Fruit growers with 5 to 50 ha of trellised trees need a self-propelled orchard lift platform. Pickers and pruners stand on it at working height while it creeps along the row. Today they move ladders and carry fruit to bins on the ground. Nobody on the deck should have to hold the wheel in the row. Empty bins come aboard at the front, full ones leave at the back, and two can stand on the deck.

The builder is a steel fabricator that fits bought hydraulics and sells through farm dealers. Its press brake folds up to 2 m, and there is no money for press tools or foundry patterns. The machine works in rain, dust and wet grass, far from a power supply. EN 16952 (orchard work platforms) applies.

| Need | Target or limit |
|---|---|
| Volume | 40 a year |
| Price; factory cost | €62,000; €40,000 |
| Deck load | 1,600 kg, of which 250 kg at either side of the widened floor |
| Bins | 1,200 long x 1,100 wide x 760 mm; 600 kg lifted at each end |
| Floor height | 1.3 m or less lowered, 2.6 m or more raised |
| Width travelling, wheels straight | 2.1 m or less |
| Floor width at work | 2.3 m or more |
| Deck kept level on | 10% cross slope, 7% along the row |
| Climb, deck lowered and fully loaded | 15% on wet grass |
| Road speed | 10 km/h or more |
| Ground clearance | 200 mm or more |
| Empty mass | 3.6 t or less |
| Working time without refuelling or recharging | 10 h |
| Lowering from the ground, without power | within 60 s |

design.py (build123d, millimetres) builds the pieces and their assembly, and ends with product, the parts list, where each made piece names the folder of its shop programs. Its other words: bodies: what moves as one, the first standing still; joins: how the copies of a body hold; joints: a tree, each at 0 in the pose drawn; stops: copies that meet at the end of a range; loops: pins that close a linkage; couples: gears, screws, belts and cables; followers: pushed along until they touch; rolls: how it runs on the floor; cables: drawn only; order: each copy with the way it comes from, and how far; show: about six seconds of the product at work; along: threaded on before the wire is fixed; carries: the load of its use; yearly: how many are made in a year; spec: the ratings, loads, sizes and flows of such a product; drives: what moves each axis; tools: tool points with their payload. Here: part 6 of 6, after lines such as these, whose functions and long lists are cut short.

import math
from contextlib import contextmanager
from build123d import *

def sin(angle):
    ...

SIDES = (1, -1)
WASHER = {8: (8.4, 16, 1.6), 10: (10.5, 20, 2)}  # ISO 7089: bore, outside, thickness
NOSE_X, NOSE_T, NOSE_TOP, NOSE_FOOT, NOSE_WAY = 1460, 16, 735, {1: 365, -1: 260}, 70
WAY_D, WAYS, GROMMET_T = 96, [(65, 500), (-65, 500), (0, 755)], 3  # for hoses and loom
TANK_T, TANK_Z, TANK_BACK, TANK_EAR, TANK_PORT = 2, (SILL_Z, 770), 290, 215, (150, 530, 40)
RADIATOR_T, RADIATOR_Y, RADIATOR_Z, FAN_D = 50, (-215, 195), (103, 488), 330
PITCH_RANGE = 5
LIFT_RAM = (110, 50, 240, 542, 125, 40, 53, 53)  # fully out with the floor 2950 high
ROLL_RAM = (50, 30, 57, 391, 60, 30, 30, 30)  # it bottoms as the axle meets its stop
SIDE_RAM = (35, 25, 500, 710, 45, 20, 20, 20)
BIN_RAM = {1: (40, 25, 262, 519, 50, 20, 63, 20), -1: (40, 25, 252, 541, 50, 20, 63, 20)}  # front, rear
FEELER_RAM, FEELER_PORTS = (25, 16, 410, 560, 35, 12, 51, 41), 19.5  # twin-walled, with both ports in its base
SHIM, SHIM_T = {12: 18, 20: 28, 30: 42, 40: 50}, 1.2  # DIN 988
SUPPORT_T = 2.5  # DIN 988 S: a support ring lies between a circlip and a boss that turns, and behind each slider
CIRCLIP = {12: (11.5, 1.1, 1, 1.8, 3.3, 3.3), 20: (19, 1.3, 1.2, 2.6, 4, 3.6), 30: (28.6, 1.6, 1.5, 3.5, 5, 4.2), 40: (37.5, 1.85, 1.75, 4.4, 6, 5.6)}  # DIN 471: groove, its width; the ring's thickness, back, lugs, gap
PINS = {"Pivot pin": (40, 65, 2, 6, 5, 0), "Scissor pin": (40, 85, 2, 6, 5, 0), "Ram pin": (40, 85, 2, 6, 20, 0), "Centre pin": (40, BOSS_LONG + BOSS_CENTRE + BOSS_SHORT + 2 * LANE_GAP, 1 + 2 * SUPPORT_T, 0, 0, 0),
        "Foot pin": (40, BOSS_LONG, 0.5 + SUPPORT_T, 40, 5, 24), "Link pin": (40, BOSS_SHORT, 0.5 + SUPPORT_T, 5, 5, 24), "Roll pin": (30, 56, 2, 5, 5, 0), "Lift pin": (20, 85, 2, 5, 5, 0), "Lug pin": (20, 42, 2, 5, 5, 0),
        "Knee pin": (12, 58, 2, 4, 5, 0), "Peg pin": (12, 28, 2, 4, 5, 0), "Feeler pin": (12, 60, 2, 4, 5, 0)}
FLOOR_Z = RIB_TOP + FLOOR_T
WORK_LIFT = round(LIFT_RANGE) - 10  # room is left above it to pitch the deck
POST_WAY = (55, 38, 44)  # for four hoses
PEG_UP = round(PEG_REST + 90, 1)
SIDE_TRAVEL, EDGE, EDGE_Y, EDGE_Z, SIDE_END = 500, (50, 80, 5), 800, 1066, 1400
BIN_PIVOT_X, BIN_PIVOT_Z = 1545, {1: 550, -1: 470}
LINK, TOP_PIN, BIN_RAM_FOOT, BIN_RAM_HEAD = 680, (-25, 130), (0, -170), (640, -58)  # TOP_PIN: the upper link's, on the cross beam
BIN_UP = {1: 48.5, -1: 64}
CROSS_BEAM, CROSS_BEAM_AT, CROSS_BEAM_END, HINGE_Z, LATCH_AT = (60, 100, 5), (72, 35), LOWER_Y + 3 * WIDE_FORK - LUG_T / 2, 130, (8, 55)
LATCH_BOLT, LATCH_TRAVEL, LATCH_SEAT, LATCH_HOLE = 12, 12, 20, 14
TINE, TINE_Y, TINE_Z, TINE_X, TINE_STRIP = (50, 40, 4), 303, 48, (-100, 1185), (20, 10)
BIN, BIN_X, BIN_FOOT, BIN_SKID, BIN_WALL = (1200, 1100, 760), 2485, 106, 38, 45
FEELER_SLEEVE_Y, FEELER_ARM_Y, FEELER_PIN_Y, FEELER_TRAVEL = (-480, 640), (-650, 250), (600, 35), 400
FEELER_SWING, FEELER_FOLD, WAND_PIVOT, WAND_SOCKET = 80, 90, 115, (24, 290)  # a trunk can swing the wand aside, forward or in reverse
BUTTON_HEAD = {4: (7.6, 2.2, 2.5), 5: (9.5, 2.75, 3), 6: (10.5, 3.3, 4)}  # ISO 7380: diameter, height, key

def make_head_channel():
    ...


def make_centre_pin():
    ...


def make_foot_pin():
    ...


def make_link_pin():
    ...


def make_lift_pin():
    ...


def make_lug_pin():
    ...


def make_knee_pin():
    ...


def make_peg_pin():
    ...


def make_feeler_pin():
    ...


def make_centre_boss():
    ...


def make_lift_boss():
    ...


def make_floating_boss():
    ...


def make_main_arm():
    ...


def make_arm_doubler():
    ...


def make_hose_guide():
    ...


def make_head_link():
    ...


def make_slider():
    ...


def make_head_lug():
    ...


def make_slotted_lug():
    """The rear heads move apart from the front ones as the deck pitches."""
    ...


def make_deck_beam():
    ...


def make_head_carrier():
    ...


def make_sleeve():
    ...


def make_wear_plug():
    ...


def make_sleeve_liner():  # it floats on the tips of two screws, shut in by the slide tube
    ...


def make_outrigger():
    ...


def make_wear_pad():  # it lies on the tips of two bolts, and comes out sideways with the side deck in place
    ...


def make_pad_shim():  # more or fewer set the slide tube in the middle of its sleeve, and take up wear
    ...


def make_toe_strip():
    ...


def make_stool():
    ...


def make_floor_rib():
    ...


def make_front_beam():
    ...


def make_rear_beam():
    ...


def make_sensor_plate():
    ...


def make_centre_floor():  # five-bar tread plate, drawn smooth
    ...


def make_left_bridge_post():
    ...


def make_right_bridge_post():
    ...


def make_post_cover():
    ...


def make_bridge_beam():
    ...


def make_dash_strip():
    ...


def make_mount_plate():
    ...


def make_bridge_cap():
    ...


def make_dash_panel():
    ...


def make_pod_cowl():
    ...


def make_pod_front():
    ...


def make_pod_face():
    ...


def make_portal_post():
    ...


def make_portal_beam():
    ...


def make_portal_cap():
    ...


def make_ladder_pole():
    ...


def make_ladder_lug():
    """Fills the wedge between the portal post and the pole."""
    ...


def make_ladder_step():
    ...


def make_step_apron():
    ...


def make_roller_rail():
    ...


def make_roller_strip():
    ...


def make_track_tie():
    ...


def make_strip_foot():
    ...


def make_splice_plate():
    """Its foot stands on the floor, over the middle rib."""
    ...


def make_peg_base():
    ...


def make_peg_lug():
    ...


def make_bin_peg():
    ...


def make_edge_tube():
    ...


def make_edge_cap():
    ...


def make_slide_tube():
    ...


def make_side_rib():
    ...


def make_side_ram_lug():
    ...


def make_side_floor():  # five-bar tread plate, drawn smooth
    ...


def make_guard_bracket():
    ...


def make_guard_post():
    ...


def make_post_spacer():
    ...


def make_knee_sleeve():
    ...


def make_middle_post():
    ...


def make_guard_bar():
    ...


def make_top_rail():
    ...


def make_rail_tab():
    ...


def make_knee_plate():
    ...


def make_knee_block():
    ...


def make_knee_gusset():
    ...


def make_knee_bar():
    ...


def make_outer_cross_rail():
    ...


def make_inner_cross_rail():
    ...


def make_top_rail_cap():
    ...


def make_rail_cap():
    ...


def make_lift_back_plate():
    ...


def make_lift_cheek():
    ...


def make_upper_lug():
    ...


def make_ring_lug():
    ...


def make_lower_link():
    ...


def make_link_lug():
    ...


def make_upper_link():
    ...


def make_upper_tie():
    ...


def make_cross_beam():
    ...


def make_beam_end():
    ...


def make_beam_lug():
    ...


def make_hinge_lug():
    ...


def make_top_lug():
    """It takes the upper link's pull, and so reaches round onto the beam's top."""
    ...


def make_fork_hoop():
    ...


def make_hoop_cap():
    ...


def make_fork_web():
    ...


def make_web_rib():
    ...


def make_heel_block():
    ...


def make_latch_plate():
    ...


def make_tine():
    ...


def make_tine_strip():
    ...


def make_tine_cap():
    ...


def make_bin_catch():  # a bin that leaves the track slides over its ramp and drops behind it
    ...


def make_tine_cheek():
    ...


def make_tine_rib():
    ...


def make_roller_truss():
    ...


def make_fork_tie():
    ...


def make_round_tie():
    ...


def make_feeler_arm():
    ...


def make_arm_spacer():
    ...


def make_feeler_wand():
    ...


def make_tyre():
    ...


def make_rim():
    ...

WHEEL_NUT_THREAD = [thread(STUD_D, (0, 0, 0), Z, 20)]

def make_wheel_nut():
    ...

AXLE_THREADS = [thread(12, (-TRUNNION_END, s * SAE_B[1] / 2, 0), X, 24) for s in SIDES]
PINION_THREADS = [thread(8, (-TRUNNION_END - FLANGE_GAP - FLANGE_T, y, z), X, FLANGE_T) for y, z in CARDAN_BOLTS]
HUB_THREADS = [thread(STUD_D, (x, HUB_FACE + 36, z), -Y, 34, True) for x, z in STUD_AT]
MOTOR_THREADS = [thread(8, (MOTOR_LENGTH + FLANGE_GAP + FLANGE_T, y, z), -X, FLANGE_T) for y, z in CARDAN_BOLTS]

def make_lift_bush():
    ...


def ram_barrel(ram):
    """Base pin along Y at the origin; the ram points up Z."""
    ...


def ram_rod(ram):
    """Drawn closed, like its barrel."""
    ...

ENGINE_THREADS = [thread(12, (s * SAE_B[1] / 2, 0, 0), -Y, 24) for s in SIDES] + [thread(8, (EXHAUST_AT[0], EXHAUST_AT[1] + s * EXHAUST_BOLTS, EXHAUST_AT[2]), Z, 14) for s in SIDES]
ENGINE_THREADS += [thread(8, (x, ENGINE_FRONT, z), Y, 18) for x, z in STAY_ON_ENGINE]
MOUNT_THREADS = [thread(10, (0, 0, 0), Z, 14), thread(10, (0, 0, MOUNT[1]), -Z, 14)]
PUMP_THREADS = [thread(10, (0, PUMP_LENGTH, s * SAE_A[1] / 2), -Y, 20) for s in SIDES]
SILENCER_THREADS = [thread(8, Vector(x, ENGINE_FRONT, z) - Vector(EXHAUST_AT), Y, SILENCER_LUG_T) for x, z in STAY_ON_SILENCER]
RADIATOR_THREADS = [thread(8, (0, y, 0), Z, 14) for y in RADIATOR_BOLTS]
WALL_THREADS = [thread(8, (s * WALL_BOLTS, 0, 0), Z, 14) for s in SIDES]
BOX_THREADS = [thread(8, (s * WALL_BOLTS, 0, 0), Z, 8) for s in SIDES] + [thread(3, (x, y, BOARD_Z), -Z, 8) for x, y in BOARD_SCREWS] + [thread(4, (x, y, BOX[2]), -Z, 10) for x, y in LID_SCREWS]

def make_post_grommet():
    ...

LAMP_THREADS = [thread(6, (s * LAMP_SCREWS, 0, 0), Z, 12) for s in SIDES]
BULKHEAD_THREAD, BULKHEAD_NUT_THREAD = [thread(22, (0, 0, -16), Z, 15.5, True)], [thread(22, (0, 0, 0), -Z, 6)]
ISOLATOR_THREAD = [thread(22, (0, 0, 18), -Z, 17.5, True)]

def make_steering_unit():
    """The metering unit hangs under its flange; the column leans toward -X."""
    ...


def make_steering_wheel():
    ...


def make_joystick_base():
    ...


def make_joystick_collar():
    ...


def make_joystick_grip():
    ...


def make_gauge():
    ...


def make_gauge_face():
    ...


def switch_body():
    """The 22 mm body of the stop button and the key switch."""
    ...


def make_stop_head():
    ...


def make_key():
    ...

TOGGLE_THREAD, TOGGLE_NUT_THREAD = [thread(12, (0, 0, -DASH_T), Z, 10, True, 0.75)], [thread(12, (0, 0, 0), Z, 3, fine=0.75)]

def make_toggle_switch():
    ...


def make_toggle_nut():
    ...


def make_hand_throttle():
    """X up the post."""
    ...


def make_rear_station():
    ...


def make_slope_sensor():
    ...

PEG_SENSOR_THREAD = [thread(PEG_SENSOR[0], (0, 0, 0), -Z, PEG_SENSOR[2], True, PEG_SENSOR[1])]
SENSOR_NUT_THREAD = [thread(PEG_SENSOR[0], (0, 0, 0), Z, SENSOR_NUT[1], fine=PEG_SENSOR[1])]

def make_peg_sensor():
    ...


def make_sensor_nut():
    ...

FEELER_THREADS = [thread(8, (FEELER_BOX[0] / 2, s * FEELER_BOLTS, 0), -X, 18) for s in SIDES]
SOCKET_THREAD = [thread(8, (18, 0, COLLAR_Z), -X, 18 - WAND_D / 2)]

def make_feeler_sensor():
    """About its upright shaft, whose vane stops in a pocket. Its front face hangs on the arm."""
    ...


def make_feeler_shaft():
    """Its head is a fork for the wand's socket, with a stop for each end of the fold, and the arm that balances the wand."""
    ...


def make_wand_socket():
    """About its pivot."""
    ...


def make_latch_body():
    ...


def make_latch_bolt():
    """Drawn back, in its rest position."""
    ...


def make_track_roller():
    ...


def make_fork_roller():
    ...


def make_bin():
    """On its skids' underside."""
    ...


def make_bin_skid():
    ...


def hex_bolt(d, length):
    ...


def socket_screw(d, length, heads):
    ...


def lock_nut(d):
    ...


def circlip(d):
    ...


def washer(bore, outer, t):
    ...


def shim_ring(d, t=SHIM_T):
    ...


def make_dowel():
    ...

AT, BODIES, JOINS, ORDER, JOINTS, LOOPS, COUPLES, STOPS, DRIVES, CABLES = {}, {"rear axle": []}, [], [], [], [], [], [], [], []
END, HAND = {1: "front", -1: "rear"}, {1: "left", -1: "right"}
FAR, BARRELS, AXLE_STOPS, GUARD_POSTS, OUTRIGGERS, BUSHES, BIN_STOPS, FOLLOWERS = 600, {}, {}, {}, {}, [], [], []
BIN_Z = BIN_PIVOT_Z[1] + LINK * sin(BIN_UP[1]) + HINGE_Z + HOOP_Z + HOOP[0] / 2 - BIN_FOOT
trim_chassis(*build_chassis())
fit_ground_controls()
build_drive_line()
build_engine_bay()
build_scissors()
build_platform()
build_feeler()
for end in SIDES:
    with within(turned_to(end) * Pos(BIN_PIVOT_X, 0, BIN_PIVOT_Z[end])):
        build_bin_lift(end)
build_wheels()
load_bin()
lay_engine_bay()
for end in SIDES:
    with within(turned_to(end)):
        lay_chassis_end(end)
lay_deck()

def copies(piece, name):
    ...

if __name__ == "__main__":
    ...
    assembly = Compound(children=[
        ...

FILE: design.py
        *copies(make_main_arm(), "Main arm"),  # Main arm
        *copies(make_arm_doubler(), "Arm doubler"),  # Arm doubler
        *copies(make_centre_boss(), "Centre boss"),  # Centre boss
        *copies(make_hose_guide(), "Hose guide"),  # Hose guide
        *copies(make_foot_pin(), "Foot pin"),  # Foot pin
        *copies(make_slider(), "Slider"),  # Slider
        *copies(make_front_beam(), "Front beam"),  # Front beam
        *copies(make_deck_beam(), "Deck beam"),  # Deck beam
        *copies(make_rear_beam(), "Rear beam"),  # Rear beam
        *copies(make_sleeve(), "Sleeve"),  # Sleeve
        *copies(make_sensor_plate(), "Sensor plate"),  # Sensor plate
        *copies(make_stool(), "Stool"),  # Stool
        *copies(make_floor_rib(), "Floor rib"),  # Floor rib
        *copies(make_toe_strip(), "Toe strip"),  # Toe strip
        *copies(make_outrigger(), "Outrigger"),  # Outrigger
        *copies(make_side_ram_lug(), "Side ram lug"),  # Side ram lug
        *copies(make_head_carrier(), "Head carrier"),  # Head carrier
        *copies(make_head_lug(), "Head lug"),  # Head lug
        *copies(make_head_channel(), "Head channel"),  # Head channel
        *copies(make_slotted_lug(), "Slotted lug"),  # Slotted lug
        *copies(make_left_bridge_post(), "Left bridge post"),  # Left bridge post
        *copies(make_right_bridge_post(), "Right bridge post"),  # Right bridge post
        *copies(make_bridge_beam(), "Bridge beam"),  # Bridge beam
        *copies(make_dash_strip(), "Dash strip"),  # Dash strip
        *copies(make_mount_plate(), "Mount plate"),  # Mount plate
        *copies(make_bridge_cap(), "Bridge cap"),  # Bridge cap
        *copies(make_pod_cowl(), "Pod cowl"),  # Pod cowl
        *copies(make_pod_front(), "Pod front"),  # Pod front
        *copies(make_pod_face(), "Pod face"),  # Pod face
        *copies(make_portal_post(), "Portal post"),  # Portal post
        *copies(make_portal_beam(), "Portal beam"),  # Portal beam
        *copies(make_portal_cap(), "Portal cap"),  # Portal cap
        *copies(make_ladder_lug(), "Ladder lug"),  # Ladder lug
        *copies(make_ladder_pole(), "Ladder pole"),  # Ladder pole
        *copies(make_ladder_step(), "Ladder step"),  # Ladder step
        *copies(make_step_apron(), "Step apron"),  # Step apron
        *copies(make_wear_plug(), "Wear plug"),  # Wear plug
        *copies(make_sleeve_liner(), "Sleeve liner"),  # Sleeve liner
        *copies(make_head_link(), "Head link"),  # Head link
        *copies(make_link_pin(), "Link pin"),  # Link pin
        *copies(make_centre_pin(), "Centre pin"),  # Centre pin
        *copies(make_edge_tube(), "Edge tube"),  # Edge tube
        *copies(make_edge_cap(), "Edge cap"),  # Edge cap
        *copies(make_slide_tube(), "Slide tube"),  # Slide tube
        *copies(make_side_rib(), "Side rib"),  # Side rib
        *copies(make_guard_bracket(), "Guard bracket"),  # Guard bracket
        *copies(ram_barrel(SIDE_RAM), "Side ram barrel"),  # Side ram barrel
        *copies(ram_rod(SIDE_RAM), "Side ram rod"),  # Side ram rod
        *copies(make_lug_pin(), "Lug pin"),  # Lug pin
        *copies(shim_ring(20), "Shim ring 20"),  # Shim ring 20
        *copies(circlip(20), "Circlip 20"),  # Circlip 20
        *copies(make_side_floor(), "Side floor"),  # Side floor
        *copies(make_pad_shim(), "Pad shim"),  # Pad shim
        *copies(make_wear_pad(), "Wear pad"),  # Wear pad
        *copies(hex_bolt(8, 50), "Bolt M8x50, thread lock"),  # Bolt M8x50, thread lock
        *copies(socket_screw(5, 10, BUTTON_HEAD), "Button screw M5x10, thread lock"),  # Button screw M5x10, thread lock
        *copies(make_slope_sensor(), "Slope sensor"),  # Slope sensor
        *copies(make_centre_floor(), "Centre floor"),  # Centre floor
        *copies(make_peg_sensor(), "Peg sensor"),  # Peg sensor
        *copies(make_sensor_nut(), "Sensor nut"),  # Sensor nut
        *copies(make_top_rail(), "Top rail"),  # Top rail
        *copies(make_guard_post(), "Guard post"),  # Guard post
        *copies(make_middle_post(), "Middle post"),  # Middle post
        *copies(make_post_spacer(), "Post spacer"),  # Post spacer
        *copies(make_knee_sleeve(), "Knee sleeve"),  # Knee sleeve
        *copies(make_guard_bar(), "Guard bar"),  # Guard bar
        *copies(make_top_rail_cap(), "Top rail cap"),  # Top rail cap
        *copies(make_rail_tab(), "Rail tab"),  # Rail tab
        *copies(washer(*WASHER[10]), "Washer M10"),  # Washer M10
        *copies(hex_bolt(10, 70), "Bolt M10x70"),  # Bolt M10x70
        *copies(lock_nut(10), "Lock nut M10"),  # Lock nut M10
        *copies(make_knee_block(), "Knee block"),  # Knee block
        *copies(make_knee_plate(), "Knee plate"),  # Knee plate
        *copies(make_knee_bar(), "Knee bar"),  # Knee bar
        *copies(make_knee_gusset(), "Knee gusset"),  # Knee gusset
        *copies(make_rail_cap(), "Rail cap"),  # Rail cap
        *copies(make_knee_pin(), "Knee pin"),  # Knee pin
        *copies(shim_ring(12), "Shim ring 12"),  # Shim ring 12
        *copies(circlip(12), "Circlip 12"),  # Circlip 12
        *copies(make_outer_cross_rail(), "Outer cross rail"),  # Outer cross rail
        *copies(make_inner_cross_rail(), "Inner cross rail"),  # Inner cross rail
        *copies(hex_bolt(10, 25), "Bolt M10x25"),  # Bolt M10x25
        *copies(make_dash_panel(), "Dash panel"),  # Dash panel
        *copies(switch_body(), "Stop body"),  # Stop body
        *copies(make_stop_head(), "Stop head"),  # Stop head
        *copies(switch_body(), "Key switch"),  # Key switch
        *copies(make_key(), "Key"),  # Key
        *copies(make_toggle_switch(), "Toggle switch"),  # Toggle switch
        *copies(make_toggle_nut(), "Toggle nut"),  # Toggle nut
        *copies(socket_screw(5, 12, BUTTON_HEAD), "Button screw M5x12, thread lock"),  # Button screw M5x12, thread lock
        *copies(make_gauge(), "Gauge"),  # Gauge
        *copies(make_gauge_face(), "Gauge face"),  # Gauge face
        *copies(socket_screw(4, 8, BUTTON_HEAD), "Button screw M4x8, nylon patch"),  # Button screw M4x8, nylon patch
        *copies(make_steering_unit(), "Steering unit"),  # Steering unit
        *copies(make_steering_wheel(), "Steering wheel"),  # Steering wheel
        *copies(make_joystick_base(), "Joystick base"),  # Joystick base
        *copies(make_joystick_collar(), "Joystick collar"),  # Joystick collar
        *copies(make_joystick_grip(), "Joystick grip"),  # Joystick grip
        *copies(make_post_grommet(), "Post grommet"),  # Post grommet
        *copies(make_post_cover(), "Post cover"),  # Post cover
        *copies(make_hand_throttle(), "Hand throttle"),  # Hand throttle
        *copies(make_rear_station(), "Rear station"),  # Rear station
        *copies(make_stop_head(), "Rear stop head"),  # Rear stop head
        *copies(make_splice_plate(), "Splice plate"),  # Splice plate
        *copies(make_roller_rail(), "Roller rail"),  # Roller rail
        *copies(make_track_tie(), "Track tie"),  # Track tie
        *copies(make_strip_foot(), "Strip foot"),  # Strip foot
        *copies(make_track_roller(), "Track roller"),  # Track roller
        *copies(make_roller_strip(), "Roller strip"),  # Roller strip
        *copies(hex_bolt(8, 65), "Bolt M8x65, thread lock"),  # Bolt M8x65, thread lock
        *copies(hex_bolt(8, 70), "Bolt M8x70, thread lock"),  # Bolt M8x70, thread lock
        *copies(hex_bolt(8, 80), "Bolt M8x80, thread lock"),  # Bolt M8x80, thread lock
        *copies(make_peg_base(), "Peg base"),  # Peg base
        *copies(make_peg_lug(), "Peg lug"),  # Peg lug
        *copies(make_bin_peg(), "Bin peg"),  # Bin peg
        *copies(make_peg_pin(), "Peg pin"),  # Peg pin
        *copies(socket_screw(5, 16, BUTTON_HEAD), "Button screw M5x16, thread lock"),  # Button screw M5x16, thread lock
        *copies(make_feeler_arm(), "Feeler arm"),  # Feeler arm
        *copies(make_arm_spacer(), "Arm spacer"),  # Arm spacer
        *copies(ram_barrel(FEELER_RAM), "Feeler ram barrel"),  # Feeler ram barrel
        *copies(ram_rod(FEELER_RAM), "Feeler ram rod"),  # Feeler ram rod
        *copies(make_dowel(), "Dowel"),  # Dowel
        *copies(make_feeler_sensor(), "Feeler sensor"),  # Feeler sensor
        *copies(make_feeler_shaft(), "Feeler shaft"),  # Feeler shaft
        *copies(make_wand_socket(), "Wand socket"),  # Wand socket
        *copies(make_feeler_wand(), "Feeler wand"),  # Feeler wand
        *copies(make_feeler_pin(), "Feeler pin"),  # Feeler pin
        *copies(make_lift_back_plate(), "Lift back plate"),  # Lift back plate
        *copies(make_lift_cheek(), "Lift cheek"),  # Lift cheek
        *copies(make_ring_lug(), "Ring lug"),  # Ring lug
        *copies(make_upper_lug(), "Upper lug"),  # Upper lug
        *copies(hex_bolt(12, 25), "Bolt M12x25, thread lock"),  # Bolt M12x25, thread lock
        *copies(make_upper_tie(), "Upper tie"),  # Upper tie
        *copies(make_upper_link(), "Upper link"),  # Upper link
        *copies(make_lift_bush(), "Lift bush"),  # Lift bush
        *copies(make_lower_link(), "Lower link"),  # Lower link
        *copies(make_link_lug(), "Link lug"),  # Link lug
        *copies(make_lift_boss(), "Lift boss"),  # Lift boss
        *copies(make_lift_pin(), "Lift pin"),  # Lift pin
        *copies(ram_barrel(BIN_RAM[1]), "Front bin ram barrel"),  # Front bin ram barrel
        *copies(ram_rod(BIN_RAM[1]), "Front bin ram rod"),  # Front bin ram rod
        *copies(ram_barrel(BIN_RAM[-1]), "Rear bin ram barrel"),  # Rear bin ram barrel
        *copies(ram_rod(BIN_RAM[-1]), "Rear bin ram rod"),  # Rear bin ram rod
        *copies(make_cross_beam(), "Cross beam"),  # Cross beam
        *copies(make_beam_lug(), "Beam lug"),  # Beam lug
        *copies(make_hinge_lug(), "Hinge lug"),  # Hinge lug
        *copies(make_top_lug(), "Top lug"),  # Top lug
        *copies(make_beam_end(), "Beam end"),  # Beam end
        *copies(make_latch_body(), "Latch body"),  # Latch body
        *copies(make_latch_bolt(), "Latch bolt"),  # Latch bolt
        *copies(make_fork_hoop(), "Fork hoop"),  # Fork hoop
        *copies(make_fork_web(), "Fork web"),  # Fork web
        *copies(make_web_rib(), "Web rib"),  # Web rib
        *copies(make_heel_block(), "Heel block"),  # Heel block
        *copies(make_latch_plate(), "Latch plate"),  # Latch plate
        *copies(make_floating_boss(), "Floating boss"),  # Floating boss
        *copies(make_hoop_cap(), "Hoop cap"),  # Hoop cap
        *copies(make_fork_tie(), "Fork tie"),  # Fork tie
        *copies(make_round_tie(), "Round tie"),  # Round tie
        *copies(make_roller_truss(), "Roller truss"),  # Roller truss
        *copies(make_tine_rib(), "Tine rib"),  # Tine rib
        *copies(make_tine(), "Tine"),  # Tine
        *copies(make_tine_cap(), "Tine cap"),  # Tine cap
        *copies(make_bin_catch(), "Bin catch"),  # Bin catch
        *copies(make_tine_strip(), "Tine strip"),  # Tine strip
        *copies(make_tine_cheek(), "Tine cheek"),  # Tine cheek
        *copies(make_fork_roller(), "Fork roller"),  # Fork roller
        *copies(washer(*WASHER[8]), "Washer M8"),  # Washer M8
        *copies(hex_bolt(8, 120), "Bolt M8x120, thread lock"),  # Bolt M8x120, thread lock
        *copies(make_tyre(), "Tyre"),  # Tyre
        *copies(make_rim(), "Rim"),  # Rim
        *copies(make_wheel_nut(), "Wheel nut"),  # Wheel nut
        *copies(make_bin(), "Bin"),  # Bin
        *copies(make_bin_skid(), "Bin skid"),  # Bin skid
    ])


# ======================================================================== product

S355, S235, STAINLESS = "structural steel S355", "mild steel S235", "stainless steel 304"
GREEN, GREY, BLACK, ZINC = "#0c9a30 paint", "#35383b paint", "black plastic", "zinc steel"
AXLE = "steering drive axle with planetary reducer 22:1, limited-slip differential and hydraulic steering cylinder 50/36 x 129 that bottoms at full lock, with centre sensor; the rear one with spring-applied wet disc brake"
WHEEL = "wheel, tyre 31x15.5-15 8 ply on rim 13x15"
MOTOR = "two-speed axial piston motor 35/60 cc, 300 bar, SAE B, through shaft, speed pickup"
FRONT_LAMP, REAR_LAMP = "headlamp with indicator 12 V 55 W + 21 W, M6 inserts", "tail lamp with indicator 12 V 5 W + 21 W, M6 inserts"
STOP, KEY = "sealed mushroom stop switch 22 mm, latching, 2 NC, 12 V 10 A", "ignition switch 22 mm, off-run-start, 12 V 20 A"
STICK, STEERING = "CAN joystick with dead man's button 12 V", "hydrostatic steering unit 32 cc with relief and shock valves, column and wheel 330"
GAUGE, STATION, FRUIT_BIN = "CAN multi-gauge 12 V 2 W", "control station with emergency stop 2 NC and rocker, IP65", "vented fruit bin 1200 x 1100 x 760 on two skids"
LATCH, ISOLATOR = f"weld-in spring bolt {LATCH_BOLT}, travel {LATCH_TRAVEL}, with ring and rest position", "battery isolator 12 V 250 A for a 22 mm hole, with bayonet key"
GROUND = "control station with emergency stop 2 NC, key selector, rocker and buzzer, IP65"
FEELER = "row feeler unit: sprung angle sensor 5 V, IP67, with plug on its side, coiled lead, and wand socket 16 on a friction torque hinge 6 N m"
BOX_NAME = "die-cast box 180 x 130 x 50, IP67, with lid and three glands"


def made(material, finish, *names):
    return {name: {"folder": name.lower().replace(" ", "_"), "material": material, "finish": finish} for name in names}


def unit(sold_as, material, finish, grams, threads=(), **words):
    return {"bought": sold_as, "material": material, "finish": finish, "grams": grams, **({"threads": list(threads)} if threads else {}), **words}


def ram_pieces(name, ram, barrel_grams, rod_grams, extra):
    sold_as = f"hydraulic cylinder {ram[0]}/{ram[1]} x {ram[2]}, eyes for {ram[5]} mm pins, 180 bar, with {extra}"
    return {name + " barrel": unit(sold_as, "steel", GREY, barrel_grams), name + " rod": unit(sold_as, "steel", "chrome", rod_grams)}


STANDARDS = {"Bolt": "ISO4017", "Button screw": "ISO7380", "Cap screw": "ISO4762", "Lock nut": "ISO7040", "Washer": "ISO7089"}
PIECES = {
    **made(S235, GREEN, "Left side plate", "Right side plate", "Front panel", "Rear panel", "Foot channel"),
    **made(S355, GREEN, "Band", "Band cap", "Front nose plate", "Rear nose plate", "Front bulkhead", "Rear bulkhead", "Engine tray", "Battery tray", "Inner rail", "Cross plate", "Axle bracket",
           "Ram seat", "Seat lug", "Roll lug", "Rail tie", "Axle stop", "Track beam", "Track stay", "Channel stop", "Fork hoop", "Hoop cap", "Fork web", "Web rib", "Heel block",
           "Latch plate", "Tine", "Tine strip", "Tine cap", "Tine cheek", "Tine rib", "Roller truss", "Fork tie", "Round tie", "Bin catch"),
    **made(S355, GREY, "Arm boss", "Short boss", "Main arm", "Arm doubler", "Drive arm", "Head link", "Torque tube", "Ram lever", "Pivot lug", "Head lug", "Slotted lug", "Deck beam", "Sleeve",
           "Stool", "Floor rib", "Front beam", "Rear beam", "Sensor plate", "Left bridge post", "Right bridge post", "Post cover", "Bridge cap", "Pod front", "Pod face", "Portal post", "Portal beam",
           "Portal cap", "Ladder pole", "Ladder lug", "Step apron", "Splice plate", "Edge tube", "Edge cap", "Slide tube", "Side rib", "Side ram lug", "Guard bracket", "Guard post", "Middle post",
           "Guard bar", "Top rail", "Top rail cap", "Rail tab", "Knee plate", "Outer cross rail", "Inner cross rail", "Lift back plate", "Lift cheek", "Upper lug", "Ring lug", "Lower link", "Link lug", "Lift boss",
           "Floating boss", "Rail cap", "Upper link", "Upper tie", "Cross beam", "Beam end", "Beam lug", "Hinge lug", "Top lug", "Feeler sleeve", "Feeler arm", "Arm spacer", "Post spacer",
           "Knee block", "Knee bar", "Knee sleeve", "Dash strip", "Mount plate", "Centre boss", "Hose guide", "Head carrier", "Strip foot", "Peg base", "Peg lug", "Bin peg",
           "Knee gusset", "Outrigger", "Toe strip"),
    **made(S235, GREY, "Bridge beam", "Pod cowl", "Ladder step", "Track tie", "Head channel"),
    **made(S235, ZINC, "Roller rail", "Roller strip", "Battery clamp", "Pad shim"),
    **made(STAINLESS, "stainless steel", "Hood", "Hood top", "Tank shell", "Tank back", "Tank end", "Filler guard", "Heat shield", "Silencer stay", "Dash panel", "Feeler wand"),
    **made("aluminium 5052-H32", "aluminium", "Centre floor", "Side floor"),
    **made("alloy steel 42CrMo4", ZINC, *PINS),
    **made("acetal (POM)", "white plastic", "Slider", "Wear plug", "Wear pad", "Sleeve liner"),
    **made("rubber", "black rubber", "Rest pad"),
    **made("FR4", "green", "Valve board"),
    **{name: {"bought": f"{standard} {name.removeprefix(kind).split(',')[0].strip()}", "finish": ZINC} for name in AT for kind, standard in STANDARDS.items() if name.startswith(kind + " M")},
    **{f"Circlip {d}": unit(f"shaft circlip DIN 471 {d} x {c[2]}, groove {c[0]} x {c[1]}", "spring steel", "blackened spring steel", grams, flexible=True) for (d, c), grams in zip(CIRCLIP.items(), (0.5, 1.3, 3.2, 6))},
    **{f"Shim ring {d}": unit(f"shim ring DIN 988 {d} x {outer} x {SHIM_T}", "steel", ZINC, grams) for (d, outer), grams in zip(SHIM.items(), (1.3, 2.8, 6.4, 6.6))},
    "Support ring 40": unit(f"hardened support ring DIN 988 S 40 x {SHIM[40]} x {SUPPORT_T}", "spring steel", "blackened spring steel", 13.8),
    "Dowel": {"bought": "ISO2338 12x50"},
    "Toggle switch": unit("sealed toggle switch M12 x 0.75, (on)-off-(on), 12 V 10 A", "polyamide", "chrome", 24, TOGGLE_THREAD),
    "Toggle nut": unit("panel nut M12 x 0.75", "brass", "chrome", 2, TOGGLE_NUT_THREAD),
    "Trunnion bush": unit("wrapped composite bush 180 x 185 x 20", "mild steel strip with sintered bronze and PTFE lining", "tin-plated steel", 220),
    "Scissor bush": unit("wrapped composite bush 40 x 44 x 30", "mild steel strip with sintered bronze and PTFE lining", "tin-plated steel", 60),
    "Lift bush": unit("wrapped composite bush 20 x 23 x 20", "mild steel strip with sintered bronze and PTFE lining", "tin-plated steel", 15.2),
    "Tyre": unit(WHEEL, "rubber", "black rubber", 36000),
    "Rim": unit(WHEEL, "steel", "silver paint", 19000),
    "Wheel nut": unit("flanged wheel nut M18 x 1.5", "steel", ZINC, 70, WHEEL_NUT_THREAD),
    "Axle housing": unit(AXLE, "ductile iron", GREY, 92000, AXLE_THREADS),
    "Half shafts": unit(AXLE, "steel", "steel", 16000),

    "Front pinion": unit(AXLE, "steel", "steel", 4000, PINION_THREADS),
    "Rear pinion": unit(AXLE, "steel", "steel", 3000),
    "Steering rod": unit(AXLE, "steel", "chrome", 4800),
    "Tie rod": unit(AXLE, "steel", GREY, 700),
    "Knuckle": unit(AXLE, "ductile iron", GREY, 10000),
    "Bearing cone": unit(AXLE, "bearing steel", "steel", 560),
    "Bearing cup": unit(AXLE, "bearing steel", "steel", 280),
    "Hub": unit(AXLE, "ductile iron", GREY, 19000, HUB_THREADS),
    "Motor case": unit(MOTOR, "cast iron", GREY, 17000),
    "Motor shaft": unit(MOTOR, "steel", "steel", 3000, MOTOR_THREADS),
    "Cardan shaft": unit("cardan shaft 1150 long, flanges 90, 600 N m", "steel", "black paint", 9000),
    **ram_pieces("Lift ram", LIFT_RAM, 22000, 11000, "greased bronze bushes, position sensor, and load-holding valve with cable release through a pressure-compensated 3 L/min regulator"),
    **ram_pieces("Roll ram", ROLL_RAM, 3300, 2000, "double counterbalance valve as its brake"),
    **ram_pieces("Side ram", SIDE_RAM, 3300, 2800, "lock valve"),
    **ram_pieces("Front bin ram", BIN_RAM[1], 3100, 1900, "counterbalance valve"),
    **ram_pieces("Rear bin ram", BIN_RAM[-1], 3200, 2000, "counterbalance valve"),
    **ram_pieces("Feeler ram", FEELER_RAM, 2100, 900, "lock valve"),
    "Engine": unit("four-cylinder water-cooled diesel engine 19 kW at 2300 rpm, with 12 V starter, 12 V governor actuator, 60 A alternator and SAE B bell housing", "cast iron", "#4a5a6a paint", 135000, ENGINE_THREADS),
    "Engine mount": unit("rubber buffer mount 50 x 50 M10, two tapped holes", "rubber", "black rubber", 190, MOUNT_THREADS),
    "Piston pump": unit("variable axial piston pump 32 cc, 300 bar, SAE B, 12 V proportional control", "cast iron", "black paint", 25000, PUMP_THREADS),
    "Gear pump": unit("gear pump 11 cc, 180 bar, SAE A", "aluminium", "aluminium", 3500),
    "Silencer": unit("exhaust silencer 100 x 470 with down pipe and tapped lug", "steel", "black paint", 3600, SILENCER_THREADS),
    "Radiator": unit(f"water and oil cooler with fan {FAN_D}, 12 V 300 W", "aluminium", "black paint", 14000, RADIATOR_THREADS),
    "Battery": unit("starter battery 12 V 74 Ah", "polypropylene", BLACK, 17500),
    "Valve manifold": unit("valve manifold with steering priority valve, 13 solenoid valves and 2 proportional flow regulators 12 V 20 W, a compensated flow limiter in each other section, 50:50 flow divider for the axles, relief 180 bar, port reliefs 80 bar for the side decks and 110 for the feeler",
                           "aluminium", "aluminium", 15000, WALL_THREADS),
    "Brake valve": unit("3/2 solenoid valve 12 V 20 W in a line body, open to tank when off", "aluminium", "aluminium", 750, WALL_THREADS),
    "Air cleaner": unit("dry air cleaner, 2 m3/min", "polypropylene", BLACK, 1200, WALL_THREADS),
    "Fuel filter": unit("fuel filter with water separator and 12 V feed pump", "aluminium", "white paint", 1100, WALL_THREADS),
    "Oil filter": unit("spin-on return filter 10 micron", "aluminium", "white paint", 1500, WALL_THREADS),
    "Controller": unit("mobile machine controller 12 V, CAN, IP67", "aluminium", "aluminium", 900, WALL_THREADS),
    "Fuse box": unit("sealed fuse and relay box 12 V with 80 A main fuse, safety relay and jump-start stud", "polyamide", BLACK, 400, WALL_THREADS),
    "Isolator": unit(ISOLATOR, "polyamide", BLACK, 160, ISOLATOR_THREAD),
    "Isolator key": unit(ISOLATOR, "polyamide", "red plastic", 10),
    "Lowering handle": unit("emergency lowering pull handle for a 22 mm hole, with Bowden cable", "polyamide", "red plastic", 90, BULKHEAD_THREAD),
    "Ground station": unit(GROUND, "polycarbonate", BLACK, 240),
    "Ground stop head": unit(GROUND, "pa6", "red plastic", 14),
    "Board box": unit(BOX_NAME, "aluminium", "aluminium", 450, BOX_THREADS),
    "Board box lid": unit(BOX_NAME, "aluminium", "aluminium", 220),
    "Filler neck": unit("weld-in filler neck 40 with vented cap", "stainless steel 304", "stainless steel", 450),
    "Tank socket": unit("weld-in socket G1", "stainless steel 304", "stainless steel", 130),
    **{name: unit(f"cable grommet for a {hole} mm hole, NBR", "rubber", "black rubber", grams) for name, hole, grams in (("Bulkhead grommet", WAY_D, 22), ("Nose grommet", NOSE_WAY, 17), ("Post grommet", POST_WAY[2], 8))},
    "Headlamp": unit(FRONT_LAMP, "polyamide", BLACK, 450, LAMP_THREADS),
    "Headlamp lens": unit(FRONT_LAMP, "glass", "chrome", 150),
    "Indicator lens": unit(FRONT_LAMP, "acrylic", "#f07800 plastic", 40),
    "Tail lamp": unit(REAR_LAMP, "polyamide", BLACK, 200, LAMP_THREADS),
    "Tail lens": unit(REAR_LAMP, "acrylic", "#b01414 plastic", 80),
    "Tail indicator": unit(REAR_LAMP, "acrylic", "#d85a10 plastic", 3),
    "Plate lamp": unit("number plate lamp 12 V 5 W, M6 inserts", "polyamide", BLACK, 60, LAMP_THREADS),
    "Reflector": unit("side reflector 90 x 40 with two screw holes", "acrylic", "#f07800 plastic", 20),
    "Wheel chock": unit("wheel chock 200 with holder", "polyethylene", BLACK, 700),
    "Hose coupler": unit("bulkhead quick coupler ISO 7241 A 3/8", "steel", ZINC, 190, BULKHEAD_THREAD),
    "Panel nut": unit("panel nut M22 x 1.5", "steel", ZINC, 12, BULKHEAD_NUT_THREAD),
    "Steering unit": unit(STEERING, "cast iron", "black paint", 5500),
    "Steering wheel": unit(STEERING, "polyurethane", BLACK, 1100),
    "Joystick base": unit(STICK, "polyamide", BLACK, 400),
    "Joystick collar": unit(STICK, "polyamide", "#c0281e plastic", 40),
    "Joystick grip": unit(STICK, "polyamide", BLACK, 160),
    "Gauge": unit(GAUGE, "polyamide", BLACK, 220),
    "Gauge face": unit(GAUGE, "glass", "#c8ccd0 plastic", 30),
    "Stop body": unit(STOP, "pa6", BLACK, 42, BULKHEAD_THREAD),
    "Stop head": unit(STOP, "pa6", "red plastic", 14),
    "Key switch": unit(KEY, "pa6", BLACK, 43, BULKHEAD_THREAD),
    "Key": unit(KEY, "zinc alloy", "chrome", 9),
    "Hand throttle": unit("hand throttle lever with friction hold and 5 V sender", "polyamide", BLACK, 300),
    "Rear station": unit(STATION, "polycarbonate", BLACK, 220),
    "Rear stop head": unit(STATION, "pa6", "red plastic", 14),
    "Slope sensor": unit("two-axis slope sensor, CAN, 12 V 0.5 W", "aluminium", "aluminium", 120),
    "Peg sensor": unit("inductive proximity switch M12 x 1, 30 long, flush, steel face, range 3, 12 V 0.1 W, IP67", "stainless steel 304", "stainless steel", 20, PEG_SENSOR_THREAD),
    "Sensor nut": unit("thin lock nut M12 x 1 for a proximity switch, 17 across flats", "stainless steel 304", "stainless steel", 4, SENSOR_NUT_THREAD),
    "Feeler sensor": unit(FEELER, "aluminium", "aluminium", 1100, FEELER_THREADS),
    "Feeler shaft": unit(FEELER, "steel", GREY, 900),
    "Wand socket": unit(FEELER, "aluminium", GREY, 290, SOCKET_THREAD),
    "Latch body": unit(LATCH, "steel", GREY, 75),
    "Latch bolt": unit(LATCH, "steel", "blackened steel", 80),
    "Track roller": unit("conveyor wheel 50 x 52, bore 8", "polypropylene", "#4a4e52 plastic", 70),
    "Fork roller": unit("conveyor roller 48 x 102, bore 8", "steel", ZINC, 260),
    "Bin": unit(FRUIT_BIN, "HDPE", "#62a844 plastic", 33000, prop=True),
    "Bin skid": unit(FRUIT_BIN, "HDPE", BLACK, 2500, prop=True),
}

product = {
    "name": "Self-propelled orchard lift platform",
    "yearly": 40,
    "pieces": PIECES,
    "bodies": BODIES,
    "joins": JOINS,
    "joints": JOINTS,
    "loops": LOOPS,
    "stops": STOPS,
    "couples": COUPLES,
    "followers": FOLLOWERS,
    "drives": DRIVES,
    "tools": [{"on": "Centre floor-1", "at": [0, 0, FLOOR_Z], "payload_kg": 1600},
              {"on": "Fork hoop-1", "at": [BIN_X, 0, BIN_Z + BIN_FOOT], "payload_kg": 600},
              {"on": "Tine-1", "at": [-BIN_X + 100, 0, BIN_PIVOT_Z[-1] + LINK * sin(BIN_UP[-1]) + HINGE_Z + TINE_Z], "payload_kg": 600}],
    "carries": [{"on": ["Centre floor-1"], "newtons": 11000}, {"on": ["Side floor-1"], "newtons": 2500}, {"on": ["Side floor-2"], "newtons": 2500}],
    "rolls": {"along": [1, 0, 0], "wheels": [[f"{END[end]} {HAND[side]} wheel", f"Tyre-{k + 1}"] for k, (end, side) in enumerate((e, s) for e in SIDES for s in SIDES)], "driven_by": "rear right wheel"},
    # Rails: 12 V from the battery (74 Ah) and the alternator (60 A); the starter takes 200 A straight from the battery, on the 12 mm leads. The isolator lies in the earth lead.
    #   The fuse box (80 A main fuse, 10 mm lead) hangs outside, with a jump-start stud. It feeds the controller's logic and the fuel pump (10 A), the fan (30 A), the lamps (15 A) and,
    #   through the safety relay, the controller's output stage (15 A) and the valve board (20 A). 5 V: 0.5 A from the controller for the sensors, 0.15 A on the valve board for its own chips.
    # Stops: the buttons on the bridge and the portal (deck loom) and on the ground station lie in series with the safety relay's coil, on leads that end in the fuse box.
    #   The relay takes the supply from every coil: the pump swings to neutral, the brake falls on, the rams and the front axle lock, and the engine's stop solenoid drops.
    # From the ground, at the rear right corner and outside the deck's outline: the station's key selector overrides the deck, and its rocker raises and lowers it. Whoever lowers, its buzzer sounds
    #   (0.1 A, station lead), and the deck halts for 3 s with its underside 2 m up. With no power at all, each red handle opens one lift ram's load-holding valve by a Bowden cable.
    #   The oil leaves through a pressure-compensated regulator, so both ends sink at one speed whatever they carry (45 s); either handle alone trims the deck.
    # Traction: the controller drives the pump's two coils (1.5 A, pump lead), the range valve (1.7 A, motor lead, which also brings it the speed pickup) and the brake valve (1.7 A, own lead),
    #   which lets charge pressure lift the rear axle's spring brake. Two 22 mm hoses close the loop from pump to motor; their drains return through the oil cooler.
    # Engine: the controller works the starter's and the stop solenoid, the feed pump and, after the hand throttle, the governor's actuator (3 A), and reads oil pressure and coolant heat, on the engine lead.
    # Rams: the gear pump gives 25 L/min; the priority valve serves the steering unit first, on four hoses, and passes what is spare to the tank.
    #   The valve board switches twelve coils (1.7 A each, coil loom): two set the direction, ten pick a ram or a steering mode. A pair of hoses runs to each ram, whose lock valve is its brake.
    #   Flow limiters set the speeds: levelling 3 L/min (2 deg/s), a side deck 5.8 out and 1.4 in (100 and 50 mm/s), a bin lift 4.6 (12 deg/s), the feeler 1.5 (50 mm/s out).
    #   A side deck moves only while its toggle is held; its port reliefs keep its ram to 7.7 kN out and 3.8 kN in.
    #   Each lift ram has a proportional regulator (0 to 7 L/min, 1.7 A, own lead), by which the controller ramps it and keeps the two in step.
    #   The axle lock valve (1.7 A, own lead) lets the front axle float, and is fed only while the deck is down. With the deck up it is never opened: the flow divider feeds the front and the rear
    #   roll rams alike, so the machine levels itself on four wheels, and both axles halt when one meets its stop. With the deck up the controller allows creep speed only.
    # Sensors: each axle's centre sensor, each lift ram's position sensor and the feeler reach the controller on their own 6 mm leads; joystick, gauge and slope sensor on CAN in the deck loom,
    #   which also carries the key, the toggles, the hand throttle and the rear station's rocker. The fan and the lamps hang on relays of the fuse box.
    #   By the slope sensor the controller levels the deck, and stops the lift while it leans more than 4 degrees.
    #   The four peg sensors (10 mA each) lie in series, on the rear station's lead. Unless all four end pegs are up and locked, the deck neither rises nor pitches, and the machine only creeps.
    "cables": CABLES,
    "order": ORDER,
    "show": [
        {"move": {"rear right wheel": 180, "row feeler": FEELER_TRAVEL, "feeler fold": FEELER_FOLD, "front bin lift": -75, "rear bin lift": -90,
                  **{stop + ".turn": PEG_UP for stop in BIN_STOPS}}, "seconds": 1.5},
        {"move": {"rear right wheel": 270, "feeler swing": -30, "front steering": 15, "rear steering": 15, "front bin lift": 0, "rear bin lift": 0}, "seconds": 1.5},
        {"move": {"deck lift": WORK_LIFT, "deck pitch": 0, "feeler swing": 0, "front steering": 0, "rear steering": 0}, "seconds": 1.5},
        {"move": {"left side deck": SIDE_TRAVEL, "right side deck": SIDE_TRAVEL}, "seconds": 1},
        {"move": {"deck lift": WORK_LIFT, "deck pitch": PITCH_RANGE, "side levelling": 4, "front axle swing": -4}, "seconds": 1},
    ],
    "spec": {"grams": 3200000,
             "volts": 12,
             "flows": [{"of": "diesel", "bar": 0.05, "in": [*TANK_PORT[:2], TANK_Z[1] + 20], "out": [*TANK_PORT[:2], TANK_Z[0] - 10], "bore": 8},
                       {"of": "hydraulic oil", "bar": 0.05, "in": [-TANK_PORT[0], TANK_BACK - 10, sum(TANK_Z) / 2], "out": [-TANK_PORT[0], TANK_PORT[1], TANK_Z[0] - 10], "bore": 25}]},
}
